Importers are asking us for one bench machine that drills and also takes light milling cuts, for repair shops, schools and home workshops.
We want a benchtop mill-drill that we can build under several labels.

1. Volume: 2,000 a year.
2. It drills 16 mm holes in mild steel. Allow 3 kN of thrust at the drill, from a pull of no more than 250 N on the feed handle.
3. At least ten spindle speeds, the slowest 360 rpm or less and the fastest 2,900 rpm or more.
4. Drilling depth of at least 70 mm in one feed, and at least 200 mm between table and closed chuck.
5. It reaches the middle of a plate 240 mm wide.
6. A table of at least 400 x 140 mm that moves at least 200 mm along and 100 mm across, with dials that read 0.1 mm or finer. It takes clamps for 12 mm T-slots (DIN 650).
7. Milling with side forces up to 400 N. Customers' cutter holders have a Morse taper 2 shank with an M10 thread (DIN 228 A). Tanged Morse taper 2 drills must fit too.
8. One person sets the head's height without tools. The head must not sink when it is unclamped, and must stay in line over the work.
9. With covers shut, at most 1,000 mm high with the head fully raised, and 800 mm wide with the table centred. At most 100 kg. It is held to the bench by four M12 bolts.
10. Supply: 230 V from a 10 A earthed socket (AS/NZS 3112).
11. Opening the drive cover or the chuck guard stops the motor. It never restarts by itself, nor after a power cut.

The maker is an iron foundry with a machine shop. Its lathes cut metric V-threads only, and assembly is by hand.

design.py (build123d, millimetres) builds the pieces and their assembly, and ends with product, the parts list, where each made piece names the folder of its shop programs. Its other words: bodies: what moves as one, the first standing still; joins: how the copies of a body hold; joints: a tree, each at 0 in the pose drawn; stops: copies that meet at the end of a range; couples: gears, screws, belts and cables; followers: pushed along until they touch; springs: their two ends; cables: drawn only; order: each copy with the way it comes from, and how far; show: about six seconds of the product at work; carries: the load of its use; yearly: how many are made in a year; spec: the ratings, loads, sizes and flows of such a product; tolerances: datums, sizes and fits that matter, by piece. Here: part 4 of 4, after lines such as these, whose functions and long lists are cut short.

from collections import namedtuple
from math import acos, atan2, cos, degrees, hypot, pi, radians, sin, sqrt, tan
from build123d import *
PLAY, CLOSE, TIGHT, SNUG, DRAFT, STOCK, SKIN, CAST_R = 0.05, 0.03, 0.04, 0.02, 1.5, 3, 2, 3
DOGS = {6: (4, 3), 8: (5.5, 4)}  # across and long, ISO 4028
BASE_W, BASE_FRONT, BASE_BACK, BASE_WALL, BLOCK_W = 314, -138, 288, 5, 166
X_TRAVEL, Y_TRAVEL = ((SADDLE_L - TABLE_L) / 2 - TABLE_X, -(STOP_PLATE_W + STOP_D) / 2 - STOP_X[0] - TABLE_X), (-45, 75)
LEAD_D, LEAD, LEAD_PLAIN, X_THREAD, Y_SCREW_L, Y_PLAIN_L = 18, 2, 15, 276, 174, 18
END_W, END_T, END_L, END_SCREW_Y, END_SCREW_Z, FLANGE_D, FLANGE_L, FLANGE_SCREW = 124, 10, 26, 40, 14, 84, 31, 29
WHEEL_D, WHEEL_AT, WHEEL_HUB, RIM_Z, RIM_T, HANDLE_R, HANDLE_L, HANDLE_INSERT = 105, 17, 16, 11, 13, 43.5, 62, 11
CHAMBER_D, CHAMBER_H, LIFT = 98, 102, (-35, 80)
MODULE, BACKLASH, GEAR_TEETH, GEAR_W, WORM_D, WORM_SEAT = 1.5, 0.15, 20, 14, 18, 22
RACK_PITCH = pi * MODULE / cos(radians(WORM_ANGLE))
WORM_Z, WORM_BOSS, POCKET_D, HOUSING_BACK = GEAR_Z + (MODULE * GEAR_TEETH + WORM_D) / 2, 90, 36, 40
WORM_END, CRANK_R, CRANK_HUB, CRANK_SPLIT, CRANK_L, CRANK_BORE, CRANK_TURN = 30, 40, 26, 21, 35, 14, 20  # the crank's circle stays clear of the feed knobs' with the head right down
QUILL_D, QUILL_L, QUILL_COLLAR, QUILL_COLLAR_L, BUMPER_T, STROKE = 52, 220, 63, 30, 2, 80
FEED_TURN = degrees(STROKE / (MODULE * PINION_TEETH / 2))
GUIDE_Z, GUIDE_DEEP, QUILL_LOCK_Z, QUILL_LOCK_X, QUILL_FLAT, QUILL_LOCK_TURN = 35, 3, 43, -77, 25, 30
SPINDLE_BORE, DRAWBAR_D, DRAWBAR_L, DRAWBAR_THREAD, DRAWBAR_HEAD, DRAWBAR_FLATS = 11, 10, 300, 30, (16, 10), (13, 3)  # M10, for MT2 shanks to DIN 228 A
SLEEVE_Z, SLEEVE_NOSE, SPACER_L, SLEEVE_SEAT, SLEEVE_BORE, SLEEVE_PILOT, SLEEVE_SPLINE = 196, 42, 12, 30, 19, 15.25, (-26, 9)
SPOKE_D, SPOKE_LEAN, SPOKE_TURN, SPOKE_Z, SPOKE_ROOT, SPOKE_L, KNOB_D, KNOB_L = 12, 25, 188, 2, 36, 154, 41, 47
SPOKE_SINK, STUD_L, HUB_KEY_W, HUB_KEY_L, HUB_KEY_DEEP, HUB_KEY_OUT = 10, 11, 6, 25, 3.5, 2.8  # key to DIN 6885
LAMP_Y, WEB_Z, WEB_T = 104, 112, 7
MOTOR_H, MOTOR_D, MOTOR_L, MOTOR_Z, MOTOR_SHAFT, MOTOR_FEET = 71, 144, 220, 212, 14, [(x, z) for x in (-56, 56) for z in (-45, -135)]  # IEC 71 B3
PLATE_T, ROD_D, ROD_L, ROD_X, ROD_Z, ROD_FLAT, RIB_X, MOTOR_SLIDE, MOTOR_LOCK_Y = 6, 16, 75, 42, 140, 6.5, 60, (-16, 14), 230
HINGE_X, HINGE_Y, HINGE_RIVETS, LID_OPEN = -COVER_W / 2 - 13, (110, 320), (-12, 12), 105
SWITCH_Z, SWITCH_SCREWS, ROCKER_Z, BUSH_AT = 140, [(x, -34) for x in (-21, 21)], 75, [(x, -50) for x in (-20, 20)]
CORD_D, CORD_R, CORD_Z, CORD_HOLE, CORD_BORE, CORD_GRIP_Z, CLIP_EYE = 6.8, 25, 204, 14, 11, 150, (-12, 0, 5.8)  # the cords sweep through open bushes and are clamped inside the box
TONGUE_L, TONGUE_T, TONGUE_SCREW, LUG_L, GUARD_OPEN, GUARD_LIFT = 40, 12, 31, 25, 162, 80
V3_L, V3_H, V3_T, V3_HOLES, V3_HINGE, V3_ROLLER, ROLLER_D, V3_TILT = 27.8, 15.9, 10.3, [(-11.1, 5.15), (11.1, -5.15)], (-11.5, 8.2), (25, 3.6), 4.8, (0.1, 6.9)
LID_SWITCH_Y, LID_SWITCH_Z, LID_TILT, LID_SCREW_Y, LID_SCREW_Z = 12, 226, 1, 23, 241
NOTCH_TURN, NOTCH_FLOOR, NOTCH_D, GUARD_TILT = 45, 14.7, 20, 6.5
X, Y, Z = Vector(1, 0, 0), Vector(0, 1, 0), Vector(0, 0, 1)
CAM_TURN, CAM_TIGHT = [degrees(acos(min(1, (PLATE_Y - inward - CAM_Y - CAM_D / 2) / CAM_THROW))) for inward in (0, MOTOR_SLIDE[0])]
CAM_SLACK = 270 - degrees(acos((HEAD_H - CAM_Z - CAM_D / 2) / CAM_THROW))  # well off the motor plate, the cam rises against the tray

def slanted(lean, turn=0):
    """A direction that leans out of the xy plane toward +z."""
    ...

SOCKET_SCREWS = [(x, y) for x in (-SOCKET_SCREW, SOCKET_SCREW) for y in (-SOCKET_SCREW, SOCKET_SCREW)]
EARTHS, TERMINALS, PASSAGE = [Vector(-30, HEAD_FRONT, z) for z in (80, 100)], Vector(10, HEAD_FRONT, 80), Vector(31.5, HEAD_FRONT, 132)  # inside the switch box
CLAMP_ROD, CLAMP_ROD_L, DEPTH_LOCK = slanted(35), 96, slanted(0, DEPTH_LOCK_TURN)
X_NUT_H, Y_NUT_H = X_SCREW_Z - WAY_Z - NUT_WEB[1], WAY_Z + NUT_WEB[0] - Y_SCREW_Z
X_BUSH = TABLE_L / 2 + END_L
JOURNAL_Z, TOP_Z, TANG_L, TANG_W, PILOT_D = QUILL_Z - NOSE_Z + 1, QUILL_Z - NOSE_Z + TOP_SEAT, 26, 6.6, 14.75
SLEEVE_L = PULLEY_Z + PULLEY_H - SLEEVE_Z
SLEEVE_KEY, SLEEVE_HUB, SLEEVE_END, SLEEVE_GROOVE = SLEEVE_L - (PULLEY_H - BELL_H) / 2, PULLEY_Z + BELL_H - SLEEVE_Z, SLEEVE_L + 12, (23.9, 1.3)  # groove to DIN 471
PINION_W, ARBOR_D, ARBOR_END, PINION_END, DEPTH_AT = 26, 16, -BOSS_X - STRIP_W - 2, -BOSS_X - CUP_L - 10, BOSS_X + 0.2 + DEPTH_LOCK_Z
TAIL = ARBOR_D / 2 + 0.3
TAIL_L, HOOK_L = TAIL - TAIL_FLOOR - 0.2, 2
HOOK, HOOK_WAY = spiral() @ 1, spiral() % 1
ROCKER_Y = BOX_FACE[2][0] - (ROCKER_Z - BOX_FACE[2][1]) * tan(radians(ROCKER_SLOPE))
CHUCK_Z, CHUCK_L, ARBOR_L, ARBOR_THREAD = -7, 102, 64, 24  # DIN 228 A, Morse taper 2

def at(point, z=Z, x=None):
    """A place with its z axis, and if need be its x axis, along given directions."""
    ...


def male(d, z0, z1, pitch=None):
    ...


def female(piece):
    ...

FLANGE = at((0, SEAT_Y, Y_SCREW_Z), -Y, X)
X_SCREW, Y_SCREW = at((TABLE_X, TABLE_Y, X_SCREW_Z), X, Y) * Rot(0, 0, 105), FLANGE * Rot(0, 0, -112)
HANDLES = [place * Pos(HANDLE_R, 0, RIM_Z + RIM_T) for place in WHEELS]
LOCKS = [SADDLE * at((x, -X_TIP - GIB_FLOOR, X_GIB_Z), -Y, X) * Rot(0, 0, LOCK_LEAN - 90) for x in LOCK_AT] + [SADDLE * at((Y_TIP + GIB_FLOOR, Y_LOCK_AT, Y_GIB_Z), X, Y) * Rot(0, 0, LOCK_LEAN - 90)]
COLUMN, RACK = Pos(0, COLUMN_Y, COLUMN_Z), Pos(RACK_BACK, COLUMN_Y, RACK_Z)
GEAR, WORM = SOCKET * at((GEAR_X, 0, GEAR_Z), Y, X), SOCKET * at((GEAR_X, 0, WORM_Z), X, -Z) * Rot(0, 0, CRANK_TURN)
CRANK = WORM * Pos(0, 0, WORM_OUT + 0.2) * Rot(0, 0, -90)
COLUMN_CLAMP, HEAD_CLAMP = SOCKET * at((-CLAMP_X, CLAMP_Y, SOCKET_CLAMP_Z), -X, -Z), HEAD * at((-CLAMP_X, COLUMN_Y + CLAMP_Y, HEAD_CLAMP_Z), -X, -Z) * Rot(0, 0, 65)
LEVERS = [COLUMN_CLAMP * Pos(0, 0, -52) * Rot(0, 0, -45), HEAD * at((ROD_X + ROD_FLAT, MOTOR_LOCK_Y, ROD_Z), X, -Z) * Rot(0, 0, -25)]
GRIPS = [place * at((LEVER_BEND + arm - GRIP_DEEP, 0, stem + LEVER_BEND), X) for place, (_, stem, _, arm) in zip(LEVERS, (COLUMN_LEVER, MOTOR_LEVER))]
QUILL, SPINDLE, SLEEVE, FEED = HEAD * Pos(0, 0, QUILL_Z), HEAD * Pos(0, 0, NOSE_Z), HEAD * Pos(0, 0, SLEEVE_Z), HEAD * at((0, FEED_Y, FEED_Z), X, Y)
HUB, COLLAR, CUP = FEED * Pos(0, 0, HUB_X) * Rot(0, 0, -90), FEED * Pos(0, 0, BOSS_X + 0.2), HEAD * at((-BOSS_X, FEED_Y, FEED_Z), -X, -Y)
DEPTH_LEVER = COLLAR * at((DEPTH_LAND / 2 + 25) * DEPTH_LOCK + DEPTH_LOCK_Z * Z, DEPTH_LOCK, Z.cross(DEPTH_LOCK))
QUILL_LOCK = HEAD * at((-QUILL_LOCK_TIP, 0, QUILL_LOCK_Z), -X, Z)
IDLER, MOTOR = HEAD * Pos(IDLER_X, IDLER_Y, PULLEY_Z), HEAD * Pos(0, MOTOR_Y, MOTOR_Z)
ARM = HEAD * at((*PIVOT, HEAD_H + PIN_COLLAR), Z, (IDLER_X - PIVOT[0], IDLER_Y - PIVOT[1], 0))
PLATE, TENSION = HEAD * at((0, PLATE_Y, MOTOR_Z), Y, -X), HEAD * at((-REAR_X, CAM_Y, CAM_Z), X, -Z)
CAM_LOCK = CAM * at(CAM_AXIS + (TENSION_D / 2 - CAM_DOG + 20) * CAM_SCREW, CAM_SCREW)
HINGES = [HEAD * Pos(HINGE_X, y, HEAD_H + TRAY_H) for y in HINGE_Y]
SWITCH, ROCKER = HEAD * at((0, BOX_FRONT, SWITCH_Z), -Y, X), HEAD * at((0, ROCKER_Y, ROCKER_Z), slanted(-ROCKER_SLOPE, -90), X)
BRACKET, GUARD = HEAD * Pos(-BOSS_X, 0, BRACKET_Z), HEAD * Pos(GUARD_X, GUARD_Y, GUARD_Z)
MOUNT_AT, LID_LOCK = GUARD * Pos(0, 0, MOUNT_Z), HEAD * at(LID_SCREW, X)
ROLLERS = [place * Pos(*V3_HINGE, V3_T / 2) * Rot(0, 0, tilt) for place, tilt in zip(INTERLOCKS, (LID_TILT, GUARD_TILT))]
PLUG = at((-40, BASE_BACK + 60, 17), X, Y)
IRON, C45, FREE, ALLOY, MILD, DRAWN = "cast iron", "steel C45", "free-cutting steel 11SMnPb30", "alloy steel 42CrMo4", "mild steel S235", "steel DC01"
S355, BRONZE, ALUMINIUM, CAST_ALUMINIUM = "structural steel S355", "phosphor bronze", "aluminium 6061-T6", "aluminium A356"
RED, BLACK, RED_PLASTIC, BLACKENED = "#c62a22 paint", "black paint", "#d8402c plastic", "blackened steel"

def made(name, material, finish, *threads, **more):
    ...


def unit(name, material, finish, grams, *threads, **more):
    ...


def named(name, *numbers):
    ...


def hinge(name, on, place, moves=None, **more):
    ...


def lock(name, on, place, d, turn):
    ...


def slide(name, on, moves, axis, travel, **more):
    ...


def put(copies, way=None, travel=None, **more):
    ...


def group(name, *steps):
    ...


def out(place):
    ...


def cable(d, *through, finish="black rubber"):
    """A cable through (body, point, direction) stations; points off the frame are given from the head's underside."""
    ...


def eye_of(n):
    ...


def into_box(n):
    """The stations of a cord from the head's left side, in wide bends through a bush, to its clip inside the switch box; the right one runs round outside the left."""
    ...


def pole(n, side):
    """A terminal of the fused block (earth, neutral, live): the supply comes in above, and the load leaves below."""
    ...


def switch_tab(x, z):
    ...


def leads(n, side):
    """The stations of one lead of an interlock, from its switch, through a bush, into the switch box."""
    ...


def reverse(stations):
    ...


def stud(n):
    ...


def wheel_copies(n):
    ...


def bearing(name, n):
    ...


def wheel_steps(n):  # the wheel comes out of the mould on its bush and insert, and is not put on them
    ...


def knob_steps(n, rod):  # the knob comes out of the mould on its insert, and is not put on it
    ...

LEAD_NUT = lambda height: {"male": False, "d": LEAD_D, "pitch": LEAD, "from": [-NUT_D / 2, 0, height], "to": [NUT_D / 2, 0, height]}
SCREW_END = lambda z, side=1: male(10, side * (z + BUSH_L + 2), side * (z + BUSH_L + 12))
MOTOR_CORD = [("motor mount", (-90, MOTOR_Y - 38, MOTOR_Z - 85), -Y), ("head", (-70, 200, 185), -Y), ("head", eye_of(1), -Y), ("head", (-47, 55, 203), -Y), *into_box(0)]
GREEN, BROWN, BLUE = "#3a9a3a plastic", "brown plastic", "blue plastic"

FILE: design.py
SPOKE_STUD = male(8, -SPOKE_SINK - STUD_L, -SPOKE_SINK - 2)
LIFT_TURN = 360 / (RACK_PITCH * GEAR_TEETH)
MOTOR_NAME, SWITCH_NAME = "single-phase capacitor motor IEC 71 B3, long core, shaft 14 x 30, 230 V 550 W, 1400 rpm, with thermal protector reset by hand", "no-volt release switch with stop flap and coil terminal, 2-pole, 230 V 16 A"
V3_NAME = "sealed lever microswitch V3, roller lever 25 mm, with double-insulated leads, 5 A 250 V"
WIRING = ("Earth terminal", "Earth washer", "Earth screw", "Cord clip", "Clip screw")
HINGE_NAME, ROCKER_NAME = "cranked hinge 40 mm with stop, steel", "rocker switch 33 x 16, 1-pole, 250 V 10 A"

product = {
    "name": "Benchtop mill-drill",
    "yearly": 2000,
    "pieces": {
        **made("Base", IRON, BLACK), **made("Saddle", IRON, "steel", *female("saddle")), **made("Table", IRON, "steel"),
        **made("X gib", C45, "steel"), **made("Y gib", C45, "steel"), **made("Table stop", FREE, BLACKENED), **made("Stop plate", S355, "zinc steel"),
        **made("Table lock screw", FREE, "zinc steel", male(8, 0, 36)), **made("Table lock handle", FREE, BLACKENED),
        **made("X feed nut", BRONZE, "bronze", LEAD_NUT(X_NUT_H)), **made("Y feed nut", BRONZE, "bronze", LEAD_NUT(Y_NUT_H), *female("y nut")),
        **made("X leadscrew", C45, "steel", male(LEAD_D, -X_THREAD / 2, X_THREAD / 2, LEAD), SCREW_END(X_BUSH), SCREW_END(X_BUSH, -1)),

        **made("Y leadscrew", C45, "steel", male(LEAD_D, -Y_SCREW_L, -Y_PLAIN_L, LEAD), SCREW_END(FLANGE_L)),
        **made("End plate", IRON, BLACK), **made("Front flange", IRON, BLACK), **made("X index", "aluminium 5052-H32", "aluminium"), **made("Y index", "aluminium 5052-H32", "aluminium"),
        **made("Wheel bush", FREE, "zinc steel"), **made("Dial", FREE, "chrome"), **made("Handwheel", "bakelite", "black plastic"), **made("Handle", "bakelite", "black plastic"),
        **made("Handle insert", FREE, "zinc steel", {**male(6, 0, RIM_T), "male": False}),
        **made("Column socket", IRON, RED, *female("socket")), **made("Column", MILD, "steel"), **made("Rack", ALLOY, "steel"),
        **made("Lift gear", BRONZE, "bronze"), **made("Gear pin", C45, "steel", *female("gear pin")), **made("Worm", C45, "steel"), **made("Crank", IRON, RED), **made("Crank grip", "bakelite", RED_PLASTIC),
        **made("Column lever", S355, BLACKENED, male(10, 0, 57)), **made("Motor lever", S355, BLACKENED, male(10, 0, 22)), **made("Lever grip", "TPE", RED_PLASTIC),
        **made("Head", IRON, RED, *female("head"), *female("lamp")), **made("Head clamp screw", FREE, BLACKENED, male(10, -58, -20), *female("clamp screw")),
        **made("Clamp rod", C45, "chrome", SPOKE_STUD, male(8, CLAMP_ROD_L + 2, CLAMP_ROD_L + STUD_L)),
        **made("Quill", C45, "steel"), **made("Bumper", "rubber NBR", "black rubber"), **made("Spindle", ALLOY, "steel", male(20, TOP_Z + 1, TOP_Z + 9, 1)),
        **made("Drawbar", C45, BLACKENED, male(DRAWBAR_D, -DRAWBAR_L, DRAWBAR_THREAD - DRAWBAR_L)), **made("Depth pointer", FREE, "zinc steel"),
        **made("Chip ring", FREE, BLACKENED), **made("Drive sleeve", C45, "steel", male(SLEEVE_SEAT, SLEEVE_L - 2, SLEEVE_END, 1.5)), **made("Spacer", FREE, "steel"), **made("Screw spacer", FREE, "steel"),
        **made("Pinion shaft", ALLOY, "steel", male(8, PINION_END, ARBOR_END - 2)), **made("Depth collar", FREE, BLACKENED), **made("Scale ring", ALUMINIUM, "aluminium"), **made("Feed hub", FREE, "chrome", *female("hub")),
        **made("Spoke", C45, "chrome", SPOKE_STUD, male(8, SPOKE_L + 2, SPOKE_L + STUD_L)),
        **made("Knob insert", FREE, BLACKENED, {**male(8, 0, 14), "male": False}), **made("Knob", "bakelite", RED_PLASTIC),
        **made("Return spring", "spring steel", "blued steel", flexible=True), **made("Spring cup", DRAWN, BLACK),
        **made("Quill lock screw", FREE, BLACKENED, male(10, 0, 28)), **made("Quill lock handle", FREE, BLACKENED),
        **made("Spindle pulley", CAST_ALUMINIUM, "aluminium"), **made("Idler pulley", CAST_ALUMINIUM, "aluminium"), **made("Motor pulley", CAST_ALUMINIUM, "aluminium"),
        **made("Idler arm", MILD, "zinc steel"), **made("Pivot pin", C45, "steel"), **made("Idler pin", C45, "steel"), **made("Idler spacer", FREE, "steel"),
        **made("Motor plate", MILD, BLACK), **made("Slide rod", FREE, "steel"), **made("Tension lever", MILD, "chrome"), **made("Tension cam", FREE, BLACKENED),
        **made("Lid catch", DRAWN, "zinc steel"), **made("Switch mount", DRAWN, "zinc steel", *female("switch mount")),

        **made("Belt tray", DRAWN, BLACK), **made("Belt lid", DRAWN, BLACK), **made("Nameplate", "aluminium 5052-H32", "aluminium"), **made("Switch box", "ABS V0", "#d0342a plastic"),
        **made("Guard bracket", ALUMINIUM, "aluminium"), **made("Guard knuckle", ALUMINIUM, "black anodised"), **made("Guard spacer", ALUMINIUM, "black anodised"), **made("Guard sleeve", "acetal (POM)", "black plastic"),
        **made("Guard ring", ALUMINIUM, "black anodised"), **made("Guard bar", "aluminium 6063-T6", "aluminium"), **made("Shield", "PC", "clear"),

        **{name: {"bought": size, "finish": BLACKENED} for name, size in {
            "Gib screw": "ISO4026 M8x35", "Lock nut": "ISO4035 M8", "Stop screw": "ISO4762 M6x12", "Plate screw": "ISO4762 M8x20", "Dial screw": "ISO4026 M4x8",
            "Socket screw": "ISO4762 M10x35", "Rack screw": "ISO4762 M4x10", "Lift stop screw": "ISO4762 M5x8", "Column lever nut": "ISO4035 M10",
            "X nut screw, thread lock": "ISO4026 M8x20", "Y nut screw, thread lock": "ISO4762 M6x16", "Lid screw": "ISO7380 M5x20",
            "Table plug, thread lock": "ISO4026 M8x6", "Hub screw": "ISO4026 M8x20", "Set screw, nylon patch": "ISO4026 M6x10", "Rod screw, thread lock": "ISO10642 M6x16", "Bracket screw": "ISO4762 M6x25", "Knuckle screw": "ISO4762 M5x20"}.items()},
        **{name: {"bought": size} for name, size in {
            "Nut": "ISO4032 M6", "Dowel": "ISO2338 4x12", "Wheel washer": "ISO7089 M10", "Dome nut": "DIN1587 M10", "Crank bolt": "ISO4017 M6x20", "Cup nut": "ISO4035 M8",
            "Interlock screw": "ISO7045 M3x16", "Interlock nut": "ISO10511 M3", "Catch rivet": "RIVET 3x2.3", "Motor bolt, thread lock": "ISO4017 M6x16", "Button screw": "ISO7380 M6x12", "Hinge rivet": "RIVET 3x2.3", "Plate rivet": "RIVET 3x1.8",
            "Box screw": "ISO7045 M4x40", "Pan screw": "ISO7045 M4x8", "Short screw": "ISO7045 M4x6", "Earth screw": "ISO7045 M4x8", "Clip screw": "ISO7380 M5x8", "Friction ring": "ORING 24x2", "Switch screw": "TAPPING 3.5x13"}.items()},
        **{f"{name} bearing {ring}": {"bought": f"BEARING {number}"} for name, number in (("Screw", 6001), ("Main", 6005), ("Idler", 6202)) for ring in ("outer", "inner")},
        **{f"Top bearing {ring}": unit("deep groove ball bearing 6904-2Z, 20 x 37 x 9", "bearing steel 100Cr6", "steel", 19) for ring in ("outer", "inner")},
        "Spindle nut, thread lock": unit("bearing lock nut KM 4, DIN 981, M20x1, 32 x 6", "steel", "steel", 19, {**male(20, 0, 6, 1), "male": False}),
        "Pulley nut": unit("self-locking slotted nut GUK 6 with nylon insert, M30x1.5, 44 x 10.9", "steel", "zinc steel", 50, {**male(SLEEVE_SEAT, 0, 10.9, 1.5), "male": False}),
        **{name: unit("set screw with dog point ISO 4028 M8 x 20, 45H", "alloy steel 45H", BLACKENED, 5.7, male(8, 0, DOGS[8][1] - 20)) for name in ("Guide screw", "Cam screw, thread lock")},
        "Worm screw": unit("set screw with dog point ISO 4028 M6 x 40, 45H", "alloy steel 45H", BLACKENED, 6.8, male(6, 0, DOGS[6][1] - 40)),
        "Shim": unit("shim ring 12 x 18 x 0.5, steel, DIN 988", "steel", "steel", 0.6),
        "Grease nipple": unit("grease nipple M10x1, DIN 71412 A, straight", "zinc steel", "zinc steel", 6.1, male(10, -5.5, 0, 1)),
        "Rivet nut": unit("blind rivet nut M5, flat head, sheet 0.5-3, steel", "zinc steel", "zinc steel", 2, {**male(5, -6.5, -12), "male": False}),
        "Interlock switch": unit(V3_NAME, "PBT", "black plastic", 12), "Interlock lever": unit(V3_NAME, "stainless steel 304", "stainless steel", 0.8),
        "Lead bush": unit("strain relief bushing, round hole 10, cord 5", "PA6", "black plastic", 1), "Grommet": unit("rubber grommet for a 10 mm hole, 10 x 7, 1 mm panel", "rubber", "black rubber", 0.65, flexible=True),
        "Pulley key": unit("parallel key DIN6885 A 8 x 7 x 28, steel C45", C45, "bright steel", 11.5),
        "Sleeve circlip": unit("circlip DIN 471, shaft 25", "spring steel", BLACKENED, 1.9, flexible=True),
        "Key": unit("parallel key DIN6885 A 4 x 4 x 16, steel C45", C45, "bright steel", 1.9),
        "Hub key": unit("parallel key DIN6885 A 6 x 6 x 25, steel C45", C45, "bright steel", 6.7),
        "Handle screw, thread lock": unit("shoulder screw 8 x 50, M6, ISO 7379, 12.9", "alloy steel 12.9", "zinc flake steel", 27, male(6, -2.6, -11)),
        "Depth lever": unit("adjustable clamping lever M8 x 25, lever 63 mm, zinc", "mild steel", BLACKENED, 83, male(8, 0, -25)),
        "Guard screw": unit("thumb screw M5 x 30, flat knurled head 20", "steel", BLACKENED, 14, male(5, 0, -30)),
        "Stop pin": unit("spring pin ISO 8752 4 x 12", "spring steel", "steel", 0.7), "Handle pin": unit("spring pin ISO 8752 3 x 14", "spring steel", "steel", 0.4),
        "Bore circlip": unit("circlip DIN 472, bore 47", "spring steel", BLACKENED, 6.5, flexible=True),
        "Shaft circlip": unit("circlip DIN 471, shaft 15", "spring steel", BLACKENED, 0.7, flexible=True),
        "Spring lock washer": unit("spring lock washer M6, DIN 127 B, 6.1 x 11.8 x 1.6", "zinc steel", "zinc steel", 0.9),
        "Bar washer": unit("penny washer M6 x 25", "steel", "zinc steel", 6),
        "Arbor": unit("drill chuck arbor MT2 to B16, tapped M10 for a drawbar", "steel", "steel", 135, {**male(DRAWBAR_D, ARBOR_L - ARBOR_THREAD, ARBOR_L), "male": False}), "Chuck": unit("keyed drill chuck 3 to 16 mm, B16", "steel", "#55555a steel", 1000),
        "Front belt": unit("V-belt Z, 10 x 6, inside length 630", "rubber", "black rubber", 39, flexible=True),
        "Rear belt": unit("V-belt Z, 10 x 6, inside length 620", "rubber", "black rubber", 38, flexible=True),
        "Motor": unit(MOTOR_NAME, "aluminium", BLACK, 7500), "Motor shaft": unit(MOTOR_NAME, C45, "steel", 200),
        "Tray hinge leaf": unit(HINGE_NAME, "steel", BLACK, 22), "Lid hinge leaf": unit(HINGE_NAME, "steel", BLACK, 16),
        "No-volt switch": unit(SWITCH_NAME, "PA6 V0", "#3c3c40 plastic", 90), "Switch flap": unit(SWITCH_NAME, "ABS", "#e0b820 plastic", 12), "Stop cap": unit(SWITCH_NAME, "ABS", "#d8303a plastic", 8),
        "Lamp switch": unit(ROCKER_NAME, "PA6 V0", "black plastic", 6), "Lamp rocker": unit(ROCKER_NAME, "PC", "#b82018 plastic", 1),
        "Cord bush": unit("open snap bushing for cords, round hole 14, bore 11", "PA6", "black plastic", 0.7), "Earth terminal": unit("ring terminal M4", "copper", "tin", 0.3),
        "Earth washer": unit("spring lock washer M4, DIN 127 B, 4.1 x 7.6 x 0.9", "zinc steel", "zinc steel", 0.2),
        "Cord clip": unit("cushioned steel cable clamp DIN 3016, 7 x 12, M5", "zinc steel", "zinc steel", 5.5),
        "Fused terminal block": unit("fused terminal block, 3-pole, 250 V, with fuse 5 x 20 T 6.3 A in the live pole", "PA6 V0", "black plastic", 20),
        "Lamp nipple": unit("lamp nipple M10x1 x 18", "steel", "zinc steel", 5, male(10, 0, 18, 1)),
        "Lamp holder": unit("lamp holder E27, M10x1 entry, 250 V, 4 A", "PBT-GF30", "black plastic", 40, {**male(10, 0, 10, 1), "male": False}, {**male(26.3, 30, 52, 3.62), "male": False}),
        "Bulb": unit("LED golf-ball bulb E27, 230 V 5 W", "PC", "opal white", 25, male(26.3, 6, 23, 3.62)),
        "Mains plug": unit("earthed mains plug AS/NZS 3112, 250 V 10 A, moulded on a cord 3 x 1 mm2", "PVC", "black plastic", 45),
    },
    "bodies": {
        "frame": ["Base-1"],
        "saddle": ["Saddle-1", "X gib-1", "Y gib-1", *named("Gib screw", 1, 2, 3, 4, 5), *named("Lock nut", 1, 2, 3, 4, 5), "Stop plate-1", *named("Stop screw", 3, 4), "X feed nut-1", "Y feed nut-1", "X nut screw, thread lock-1", "Y nut screw, thread lock-1"],
        "table": ["Table-1", *[copy for name in ("Table stop", "Stop screw", "Nut", "End plate", "Screw bearing outer", "X index") for copy in named(name, 1, 2)], *named("Plate screw", 1, 2, 3, 4), *named("Dowel", 1, 2, 3, 4), *named("Table plug, thread lock", 1, 2, 3, 4)],
        "x wheels": ["X leadscrew-1", *named("Shim", 1, 2), *wheel_copies(1), *wheel_copies(2)],
        "y wheel": ["Y leadscrew-1", *wheel_copies(3), "Screw bearing inner-4", "Screw spacer-1"],
        **{f"handle {n}": [f"Handle-{n}"] for n in (1, 2, 3)},
        **{f"table lock {n}": [f"Table lock screw-{n}", f"Table lock handle-{n}"] for n in (1, 2, 3)},
        "crank": ["Worm-1", "Crank-1", "Crank bolt-1", "Handle screw, thread lock-4"], "crank grip": ["Crank grip-1"], "lift gear": ["Lift gear-1"],
        "column clamp": ["Column lever-1", "Column lever nut-1", "Lever grip-1"],  # the nut is jammed on the thread's end as the lever's shoulder
        "column": ["Column-1", "Rack-1", *named("Rack screw", 1, 2), "Lift stop screw-1"], "head clamp": ["Head clamp screw-1", "Clamp rod-1", "Knob insert-4", "Knob-4"],
        "head": ["Head-1", "Guide screw-1", "Lock nut-6", "Depth pointer-1",
                 *named("Interlock switch", 1, 2), *named("Interlock screw", 1, 2, 3, 4), *named("Interlock nut", 1, 2), "Switch mount-1", *named("Pan screw", 6, 7), *named("Lead bush", 1, 2), "Grommet-1", "Rivet nut-1",
                 *named("Main bearing outer", 2, 3), "Bore circlip-1", *named("Stop pin", 1, 2), "Return spring-1", "Spring cup-1",
                 "Front belt-1", "Rear belt-1",
                 "Belt tray-1", *named("Button screw", 1, 2, 3, 4), *named("Spring lock washer", 1, 2, 3, 4), *named("Tray hinge leaf", 1, 2), *named("Hinge rivet", 1, 2, 3, 4),
                 "Switch box-1", "Box screw-1", "Pan screw-1", "Fused terminal block-1", "Pan screw-5", *[copy for name in WIRING for copy in named(name, 1, 2)], *named("Cord clip", 3, 4), *named("Clip screw", 3, 4), "No-volt switch-1", "Switch flap-1", "Stop cap-1", *named("Switch screw", 1, 2),
                 "Lamp switch-1", "Lamp rocker-1", *named("Cord bush", 1, 2), "Lamp nipple-1", "Lamp holder-1", "Bulb-1",
                 "Guard bracket-1", *named("Bracket screw", 1, 2), *named("Guard knuckle", 1, 2), *named("Knuckle screw", 1, 2), "Guard spacer-1"],
        "quill": ["Quill-1", "Bumper-1", "Main bearing outer-1", "Top bearing outer-1"],
        "spindle": ["Spindle-1", "Main bearing inner-1", "Top bearing inner-1", "Spindle nut, thread lock-1", "Chip ring-1", "Arbor-1", "Drawbar-1", "Chuck-1"],
        "sleeve": ["Drive sleeve-1", *named("Main bearing inner", 2, 3), "Spacer-1", "Sleeve circlip-1", "Pulley key-1", "Spindle pulley-1", "Pulley nut-1"],
        "idler arm": ["Idler arm-1", "Pivot pin-1", "Idler pin-1", *named("Idler bearing inner", 1, 2), "Idler spacer-1", "Shaft circlip-1"],
        "idler": ["Idler pulley-1", *named("Idler bearing outer", 1, 2)],
        "motor mount": ["Motor-1", "Motor plate-1", *named("Motor bolt, thread lock", 1, 2, 3, 4), *named("Slide rod", 1, 2), *named("Rod screw, thread lock", 1, 2)],
        "motor": ["Motor shaft-1", "Motor pulley-1", "Set screw, nylon patch-1"],
        "motor lock": ["Motor lever-1", "Lever grip-2"], "tension": ["Tension lever-1", "Tension cam-1", "Cam screw, thread lock-1"],
        "depth collar": ["Depth collar-1", "Scale ring-1", "Stop pin-3"], "depth lock": ["Depth lever-1"],
        "feed": ["Pinion shaft-1", "Hub key-1", "Feed hub-1", "Hub screw-1", *named("Cup nut", 1, 2),
                 *[copy for name in ("Spoke", "Knob insert", "Knob") for copy in named(name, 1, 2, 3)]],
        "quill lock": ["Quill lock screw-1", "Quill lock handle-1", "Handle pin-1"],
        "lid": ["Belt lid-1", *named("Lid hinge leaf", 1, 2), *named("Hinge rivet", 5, 6, 7, 8), "Nameplate-1", *named("Plate rivet", 1, 2, 3, 4), "Lid catch-1", *named("Catch rivet", 1, 2)],
        "lid screw": ["Lid screw-1"], "lid switch": ["Interlock lever-1"], "guard switch": ["Interlock lever-2"],
        "guard": ["Guard sleeve-1", "Guard ring-1", "Friction ring-1"], "guard screw": ["Guard screw-1"],
        "shield": ["Guard bar-1", "Bar washer-1", "Button screw-5", "Shield-1", *named("Pan screw", 2, 3, 4), "Short screw-1"],
    },
    "joins": [
        *[[*pair, "press"] for pair in [
            *[(f"Table lock handle-{n}", f"Table lock screw-{n}") for n in (1, 2, 3)],
            *[(f"Screw bearing outer-{n}", seat) for n, seat in enumerate(("End plate-1", "End plate-2", "Front flange-1", "Front flange-1"), 1)],
            *[(dowel, "Table-1") for dowel in named("Dowel", 1, 2, 3, 4)], ("Gear pin-1", "Column socket-1"), ("Main bearing outer-1", "Quill-1"), ("Top bearing outer-1", "Quill-1"),
            ("Lever grip-1", "Column lever-1"), ("Lever grip-2", "Motor lever-1"), ("Bumper-1", "Quill-1"),  # soft pieces that are stretched on by hand
            ("Arbor-1", "Spindle-1"), ("Chuck-1", "Arbor-1"),  # self-holding tapers, which a drift frees
            ("Main bearing outer-2", "Head-1"), ("Main bearing outer-3", "Head-1"), ("Stop pin-1", "Head-1"), ("Stop pin-2", "Head-1"), ("Stop pin-3", "Depth collar-1"), ("Scale ring-1", "Depth collar-1"), ("Handle pin-1", "Quill lock screw-1"),
            *[(f"Idler bearing outer-{n}", "Idler pulley-1") for n in (1, 2)], ("Pivot pin-1", "Idler arm-1"), ("Idler pin-1", "Idler arm-1")]],
        *[[f"Handwheel-{n}", f"{insert}-{n}", "overmould"] for n in (1, 2, 3) for insert in ("Wheel bush", "Handle insert")], *[[f"Knob-{n}", f"Knob insert-{n}", "overmould"] for n in (1, 2, 3, 4)],
        ["Chip ring-1", "Spindle-1", "glue"], ["Depth pointer-1", "Head-1", "glue"], ["X index-1", "End plate-1", "glue"], ["X index-2", "End plate-2", "glue"], ["Y index-1", "Front flange-1", "glue"],
        ["Lamp switch-1", "Switch box-1", "snap"], *[[f"{bush}-{n}", "Switch box-1", "snap"] for bush in ("Cord bush", "Lead bush") for n in (1, 2)],
        ["Grommet-1", "Belt tray-1", "snap"], ["Rivet nut-1", "Belt tray-1", "crimp"],
    ],
    "joints": [
        hinge("y wheel", "frame", FLANGE, range=[-360 * end / LEAD for end in Y_TRAVEL[::-1]], after={"table lock 3": 60}),
        slide("cross", "frame", "saddle", Y, Y_TRAVEL),
        hinge("x wheels", "table", X_SCREW, range=[360 * end / LEAD for end in X_TRAVEL], after={"table lock 1": 60, "table lock 2": 60}),
        slide("long", "saddle", "table", X, X_TRAVEL),
        *[hinge(f"handle {n}", "y wheel" if n == 3 else "x wheels", place) for n, place in enumerate(HANDLES, 1)],
        *[lock(f"table lock {n}", "saddle", place, 8, 60) for n, place in enumerate(LOCKS, 1)],
        lock("column clamp", "frame", COLUMN_CLAMP, 10, 90),
        hinge("crank", "frame", WORM, range=[-end * LIFT_TURN * GEAR_TEETH for end in LIFT[::-1]], after={"column clamp": 90}),
        hinge("crank grip", "crank", CRANK * Pos(CRANK_R, 0, 0)), hinge("lift gear", "frame", GEAR),
        slide("lift", "frame", "column", Z, LIFT, holds_by=["Column socket-1", "Column-1"]),
        lock("head clamp", "head", HEAD_CLAMP, 10, 60),
        hinge("swivel", "column", COLUMN, "head", after={"head clamp": 60, "guard screw": 180, "shield": 20}, holds_by=["Head-1", "Column-1"]),  # all round only when unplugged
        {**lock("quill lock", "head", QUILL_LOCK, 10, 60), "range": [-QUILL_LOCK_TURN, 60]},
        hinge("feed", "head", FEED, range=[0, FEED_TURN]),
        lock("depth lock", "depth collar", DEPTH_LEVER, 8, 30),
        hinge("depth collar", "feed", FEED, range=[0, FEED_TURN], after={"depth lock": 30}, holds_by=["Depth lever-1", "Pinion shaft-1"]),
        slide("quill", "head", "quill", -Z, [0, STROKE]),
        hinge("spindle", "quill", SPINDLE), hinge("sleeve", "head", SLEEVE), hinge("idler", "idler arm", IDLER), hinge("motor", "motor mount", MOTOR),
        hinge("idler arm", "head", ARM, range=[-8, 16], holds_by="load"),  # the belts' pull sets it and ends its swing
        lock("motor lock", "head", LEVERS[1], 10, 45),
        hinge("tension", "head", TENSION, range=[CAM_TURN - end for end in (CAM_SLACK, CAM_TIGHT)], after={"motor lock": 45}),
        slide("motor slide", "head", "motor mount", -Y, MOTOR_SLIDE, holds_by=["Motor lever-1", "Slide rod-2"]),
        lock("lid screw", "head", LID_LOCK, 5, 3240),
        hinge("lid", "head", HINGES[0] * Rot(90, 0, 0), range=[0, LID_OPEN], after={"lid screw": 3240}),
        *[hinge(name, "head", place, range=[end - tilt for end in V3_TILT]) for name, place, tilt in zip(("lid switch", "guard switch"), ROLLERS, (LID_TILT, GUARD_TILT))],
        hinge("guard", "head", GUARD * Rot(180, 0, 0), range=[0, GUARD_OPEN], holds_by=["Friction ring-1", "Guard knuckle-2"]),
        lock("guard screw", "guard", GUARD * at((0, 0, 7), -X), 5, 180),
        slide("shield", "guard", "shield", Z, [0, GUARD_LIFT], after={"guard screw": 180}, holds_by=["Guard screw-1", "Guard bar-1"]),
    ],
    "stops": [
        {"joint": "cross", "at": Y_TRAVEL[0], "between": ["Y feed nut-1", "Base-1"]}, {"joint": "cross", "at": Y_TRAVEL[1], "between": ["Y feed nut-1", "Base-1"]},
        {"joint": "long", "at": X_TRAVEL[0], "between": ["End plate-1", "Saddle-1"]}, {"joint": "long", "at": X_TRAVEL[1], "between": ["Table stop-1", "Stop plate-1"]},
        {"joint": "lift", "at": LIFT[0], "between": ["Rack-1", "Base-1"]}, {"joint": "lift", "at": LIFT[1], "between": ["Lift stop screw-1", "Column socket-1"]},
        {"joint": "quill", "at": 0, "between": ["Bumper-1", "Head-1"]}, {"joint": "quill", "at": STROKE, "between": ["Quill-1", "Guide screw-1"]},
        {"joint": "quill lock", "at": -QUILL_LOCK_TURN, "between": ["Quill lock screw-1", "Quill-1"]},
        {"joint": "tension", "at": CAM_TURN - CAM_SLACK, "between": ["Tension cam-1", "Belt tray-1"]},
        {"joint": "lid", "at": 0, "between": ["Belt lid-1", "Belt tray-1"]}, {"joint": "lid", "at": LID_OPEN, "between": ["Lid hinge leaf-1", "Tray hinge leaf-1"]},
        {"joint": "shield", "at": 0, "between": ["Bar washer-1", "Guard sleeve-1"]}, {"joint": "shield", "at": GUARD_LIFT, "between": ["Short screw-1", "Guard sleeve-1"]},
        {"joint": "guard", "at": 0, "between": ["Guard ring-1", "Guard bracket-1"]}, {"joint": "guard", "at": GUARD_OPEN, "between": ["Guard screw-1", "Guard bracket-1"]},
    ],
    "couples": [
        {"follows": "cross", "drive": "y wheel", "ratio": -LEAD / 360, "left": True, "between": ["Y feed nut-1", "Y leadscrew-1"]},
        {"follows": "long", "drive": "x wheels", "ratio": LEAD / 360, "between": ["X feed nut-1", "X leadscrew-1"]},
        {"follows": "lift gear", "drive": "crank", "ratio": -1 / GEAR_TEETH, "between": ["Lift gear-1", "Worm-1"]},
        {"follows": "lift", "drive": "lift gear", "ratio": 1 / LIFT_TURN, "between": ["Rack-1", "Lift gear-1"]},
        {"follows": "quill", "drive": "feed", "ratio": STROKE / FEED_TURN, "between": ["Quill-1", "Pinion shaft-1"]},
        {"follows": "idler", "drive": "motor", "between": ["Idler pulley-1", "Motor pulley-1"], "belt": "Rear belt-1"},
        {"follows": "sleeve", "drive": "idler", "between": ["Spindle pulley-1", "Idler pulley-1"], "belt": "Front belt-1"},
        {"follows": "spindle", "drive": "sleeve", "ratio": 1, "between": ["Spindle-1", "Drive sleeve-1"]},
    ],
    "followers": [{"joint": "motor slide", "between": ["Motor plate-1", "Tension cam-1"], "toward": 1},
                  {"joint": "lid switch", "between": ["Interlock lever-1", "Lid catch-1"], "toward": 1}, {"joint": "guard switch", "between": ["Interlock lever-2", "Guard sleeve-1"], "toward": 1}],
    "springs": [{"copy": "Return spring-1", "from": ["head", (CUP * Pos(HOOK + (0, 0, 10))).position], "to": ["feed", (CUP * Pos(TAIL - TAIL_L, 0, 10)).position]}],

    "cables": [  # each cord has three cores and is drawn as one, but for the motor's earth
        cable(CORD_D, ("frame", (PLUG * Pos(0, 0, 55)).position, X), ("frame", (55, BASE_BACK + 45, 60), Z), ("head", (-20, 275, -50), Z), ("head", (-62, 120, -8), -Y), ("head", eye_of(0), Z), ("head", (-72, 45, 193), slanted(15, -100)), *into_box(1), pole(1, 1)),
        cable(CORD_D, *MOTOR_CORD, switch_tab(-10, -22)), cable(2.5, *MOTOR_CORD, stud(1), finish=GREEN), cable(2.5, pole(0, -1), stud(0), finish=GREEN),
        cable(2.5, pole(1, -1), switch_tab(-10, 20), finish=BLUE), cable(2.5, pole(2, -1), switch_tab(10, 20), finish=BROWN),
        cable(2.5, pole(2, -1), ("head", (10, ROCKER_Y + 16, ROCKER_Z + 8), -Y), finish=BROWN),
        *[cable(2.5, start, ("head", PASSAGE + dz * Z, Y), ("head", PASSAGE + (0, 75, dz), Y), ("head", (dz, LAMP_Y, WEB_Z + 16), -Z), ("head", (dz, LAMP_Y, WEB_Z - 12), -Z), finish=finish)
          for start, dz, finish in ((("head", (-8, ROCKER_Y + 16, ROCKER_Z + 8), Y), -1.3, BROWN), (pole(1, -1), 1.3, BLUE))],
        cable(2.4, *leads(0, 1), switch_tab(0, 0), finish=RED_PLASTIC), cable(2.4, *leads(0, -1), *reverse(leads(1, 1)), finish=RED_PLASTIC),  # both interlocks lie in series with the no-volt coil
        cable(2.4, *leads(1, -1), switch_tab(10, -22)),
    ],
    "carries": [{"on": ["Table-1"], "newtons": 3500}],  # the thrust of a 16 mm drill, with vice and work
    "tolerances": {name: {"features": [{"at": (d / 2, 0, z), "size": "js6"}]} for name, d, z in (
        ("Gear pin", POCKET_D + TIGHT, 30), ("Pivot pin", 15 + TIGHT, -6), ("Idler pin", 15 + TIGHT, -6), ("Table lock handle", 6 + SNUG, 0))},
    "spec": {"size": [700, None, 817], "volts": 230, "watts": 550, "loads": [{"joint": "feed", "newtons": 200}, {"joint": "spindle", "newton_metres": 17}],
             "work": [{"drive": "feed", "by": "hand", "out": "quill", "travel": STROKE, "newtons": 1200}, {"drive": "x wheels", "by": "hand", "out": "long", "travel": 230, "newtons": 500},
                      {"drive": "y wheel", "by": "hand", "out": "cross", "travel": 120, "newtons": 500}]},
    "order": [
        put("Base-1"), put("Saddle-1", -Y, 220), put("Y feed nut-1", -Z, 170), put("X feed nut-1", Z, 60), put("Y gib-1", -Y, 220),
        put(named("Gib screw", 3, 4, 5), X, 50), put(named("Lock nut", 3, 4, 5), X, 30), put("Y leadscrew-1", -Y, 260),
        group("flange", put("Front flange-1"), put(bearing("Screw", 4), Y, 30)), put("@flange", -Y, 100), put(named("Plate screw", 5, 6), -Y, 60), put("Screw spacer-1", -Y, 80), put("Y index-1", Z, 20), put("Y nut screw, thread lock-1", Z, 30),
        put("Table-1", X, 460), put(named("Table plug, thread lock", 1, 2, 3, 4), Z, 30), put("X gib-1", X, 460), put(named("Gib screw", 1, 2), -Y, 50), put(named("Lock nut", 1, 2), -Y, 20), put("X leadscrew-1", X, 600), put("Shim-1", X, 70), put("Shim-2", -X, 70),
        put(named("Dowel", 3, 4), X, 20), put(named("Dowel", 1, 2), -X, 20), put("End plate-1", X, 100), put("End plate-2", -X, 100), put(named("Plate screw", 3, 4), X, 40), put(named("Plate screw", 1, 2), -X, 40), put(named("X index", 1, 2), Z, 20),
        *wheel_steps(1), *wheel_steps(2), put("X nut screw, thread lock-1", Y, 60), put("Stop plate-1", -Y, 20), put("Nut-1", -X, 120), put("Nut-2", X, 80), put(named("Table stop", 1, 2), -Y, 20), put(named("Stop screw", 1, 2, 3, 4), -Y, 30),
        *[step for n, place in enumerate(LOCKS, 1) for step in (group(f"lock {n}", put(f"Table lock screw-{n}"), put(f"Table lock handle-{n}", place.x_axis.direction, 14)), put(f"@lock {n}", out(place), 100))],
        *wheel_steps(3),
        group("column", put("Column-1"), put("Rack-1", X, 20), put(named("Rack screw", 1, 2), X, 20), put("Lift stop screw-1", -X, 20), put("Column socket-1", Z, 520),
              put("Lift gear-1", Y, 70, lead=pi * GEAR_TEETH * WORM_D, at=GEAR.position), put("Gear pin-1", Y, 70), put("Grease nipple-1", Y, 20), put("Worm-1", X, 60, lead=pi * MODULE, at=WORM.position), put("Worm screw-1", Y, 50), put("Nut-3", Y, 20),
              group("column lever", put("Column lever-1"), put("Column lever nut-1", X, 65), put("Lever grip-1", out(GRIPS[0]), 40)), put("@column lever", -X, 70)),
        put("@column", Z, 60), *[put(f"Socket screw-{n}", path=[40 * Z, 3 * x * X]) for n, (x, _) in enumerate(SOCKET_SCREWS, 1)],
        put("Crank-1", X, 40), put("Crank bolt-1", -CRANK.y_axis.direction, 30), put("Crank grip-1", X, 20), put("Handle screw, thread lock-4", X, 80),
        group("head", put("Head-1"), put("Stop pin-1", -X, 20), put(["Stop pin-2", "Depth pointer-1"], X, 20), put("Lamp nipple-1", Z, 110), put("Lamp holder-1", -Z, 130), put("Bulb-1", -Z, 100),
              group("sleeve", put("Drive sleeve-1"), put(bearing("Main", 3), -Z, 60), put("Spacer-1", -Z, 60), put(bearing("Main", 2), -Z, 60), put("Sleeve circlip-1", -Z, 10)), put("@sleeve", Z, 70),
              put("Bore circlip-1", Z, 110), put("Pulley key-1", X, 20),
              group("quill", put("Spindle-1"), put(bearing("Main", 1), Z, 340), put("Quill-1", Z, 340), put(bearing("Top", 1), Z, 180), put("Spindle nut, thread lock-1", Z, 160),
                    put("Bumper-1", Z, 300), put("Chip ring-1", -Z, 20)), put("@quill", -Z, 300),
              put("Guide screw-1", -Y, 30), put("Lock nut-6", -Y, 20), put("Pinion shaft-1", X, 140), put("Return spring-1", -X, 50), put("Spring cup-1", -X, 50), put("Cup nut-1", -X, 30), put("Cup nut-2", -X, 30),
              group("collar", put("Depth collar-1"), put("Scale ring-1", -X, 30), put("Stop pin-3", -X, 20)), put("@collar", X, 90), put("Depth lever-1", out(DEPTH_LEVER), 40), put("Hub key-1", -Z, 20),
              put("Feed hub-1", X, 50), put("Hub screw-1", -Z, 40), *[step for n in (1, 2, 3) for step in knob_steps(n, f"Spoke-{n}")],
              put("Quill lock screw-1", -X, 40), put("Quill lock handle-1", -X, 30), put("Handle pin-1", -Y, 30),
              put("Tension cam-1", Y, 60), put("Tension lever-1", X, 120), put("Cam screw, thread lock-1", out(CAM_LOCK), 60),
              group("motor", put("Motor plate-1"), put(named("Slide rod", 1, 2), -Y, 20), put(named("Rod screw, thread lock", 1, 2), Y, 30),
                    put(["Motor-1", "Motor shaft-1"], Y, 20), *[put(f"Motor bolt, thread lock-{n}", path=[17 * Y, -2 * x * X]) for n, (x, _) in enumerate(MOTOR_FEET, 1)]), put("@motor", Y, 90),
              put("Motor lever-1", X, 30), put("Lever grip-2", out(GRIPS[1]), 40),
              group("tray", put("Belt tray-1"), put("Rivet nut-1", X, 20), put("Grommet-1", Z, 10), put(["Interlock switch-1", "Interlock lever-1"], -X, 20),
                    put(named("Interlock screw", 1, 2), X, 20), put(named("Interlock nut", 1, 2), -X, 10)), put("@tray", Z, 100), put(named("Spring lock washer", 1, 2, 3, 4), Z, 60), put(named("Button screw", 1, 2, 3, 4), Z, 60),
              group("idler", put("Idler arm-1"), put("Pivot pin-1", -Z, 20), put("Idler pin-1", Z, 20), put(bearing("Idler", 1), Z, 70), put("Idler pulley-1", Z, 70),
                    put("Idler spacer-1", Z, 60), put(bearing("Idler", 2), Z, 30), put("Shaft circlip-1", Z, 10)), put("@idler", Z, 100),
              put("Spindle pulley-1", Z, 100), put("Pulley nut-1", Z, 30), put("Motor pulley-1", Z, 70), put("Set screw, nylon patch-1", path=[50 * X, 90 * Z]),
              put("Front belt-1", in_place="wound"), put("Rear belt-1", in_place="wound"),  # endless belts, laid over the pulleys with the motor slid in
              group("chuck", put("Chuck-1"), put("Arbor-1", Z, 40)), put("@chuck", -Z, 90), put("Drawbar-1", Z, 310),
              group("lid", put("Belt lid-1"), put("Lid catch-1", -Z, 60), put(named("Catch rivet", 1, 2), Z, 10), put("Nameplate-1", -Y, 10), put(named("Plate rivet", 1, 2, 3, 4), -Y, 10)), put("@lid", Z, 60),
              *[put([f"Tray hinge leaf-{n}", f"Lid hinge leaf-{n}"], -X, 30) for n in (1, 2)], put(named("Hinge rivet", *range(1, 9)), -X, 30), put("Lid screw-1", X, 25),
              put("Fused terminal block-1", -Y, 20), put("Pan screw-5", -Y, 40), *[put(named(name, 1, 2), -Y if "Earth" in name else -X, 20) for name in WIRING],
              put(named("Cord clip", 3, 4), -Y, 20), put(named("Clip screw", 3, 4), -Y, 20),
              group("box", put("Switch box-1"), put(["No-volt switch-1", "Switch flap-1", "Stop cap-1"], -Y, 60), put(named("Switch screw", 1, 2), -Y, 20),
                    put(["Lamp switch-1", "Lamp rocker-1"], out(ROCKER), 30), put(named("Cord bush", 1, 2) + named("Lead bush", 1, 2), Z, 20)), put("@box", -Y, 70), put(["Box screw-1", "Pan screw-1"], -Y, 50),
              put("Head clamp screw-1", -X, 70), *knob_steps(4, "Clamp rod-1")),
        put("@head", Z, 330),
        put("Guard bracket-1", -X, 60), put(named("Bracket screw", 1, 2), -X, 70), put(named("Guard knuckle", 1, 2), -X, 50), put(named("Knuckle screw", 1, 2), path=[30 * Y, -70 * X]), put("Guard spacer-1", -X, 50),
        group("pivot", put("Guard sleeve-1"), put("Friction ring-1", -Z, 70)), put("@pivot", path=[75 * Z, -50 * X]), put("Guard ring-1", -Z, 30),
        put("Switch mount-1", Y, 20), put(named("Pan screw", 6, 7), path=[30 * Y, -90 * X]), put(["Interlock switch-2", "Interlock lever-2"], slanted(0, NOTCH_TURN), 20), put(named("Interlock screw", 3, 4), Z, 20),
        put("Guard bar-1", path=[-90 * Z, -150 * X]), put("Bar washer-1", Z, 10), put("Button screw-5", Z, 15), put("Guard screw-1", -X, 30), put("Short screw-1", Y, 15),
        put("Shield-1", -Z, 90), put(named("Pan screw", 2, 3, 4), X, 15), put("Mains plug-1", Z, 50),
    ],
    "show": [{"move": {"table lock 1": 60, "table lock 2": 60, "table lock 3": 60}, "light": True, "seconds": 0.5},
             {"move": {"feed": FEED_TURN, "motor": -2880}, "seconds": 2, "steady": True}, {"move": {"feed": 0, "motor": -4320}, "seconds": 1, "steady": True},
             {"move": {"x wheels": 7200, "y wheel": -3600, "motor": -7200}, "seconds": 2.5, "steady": True}],
}
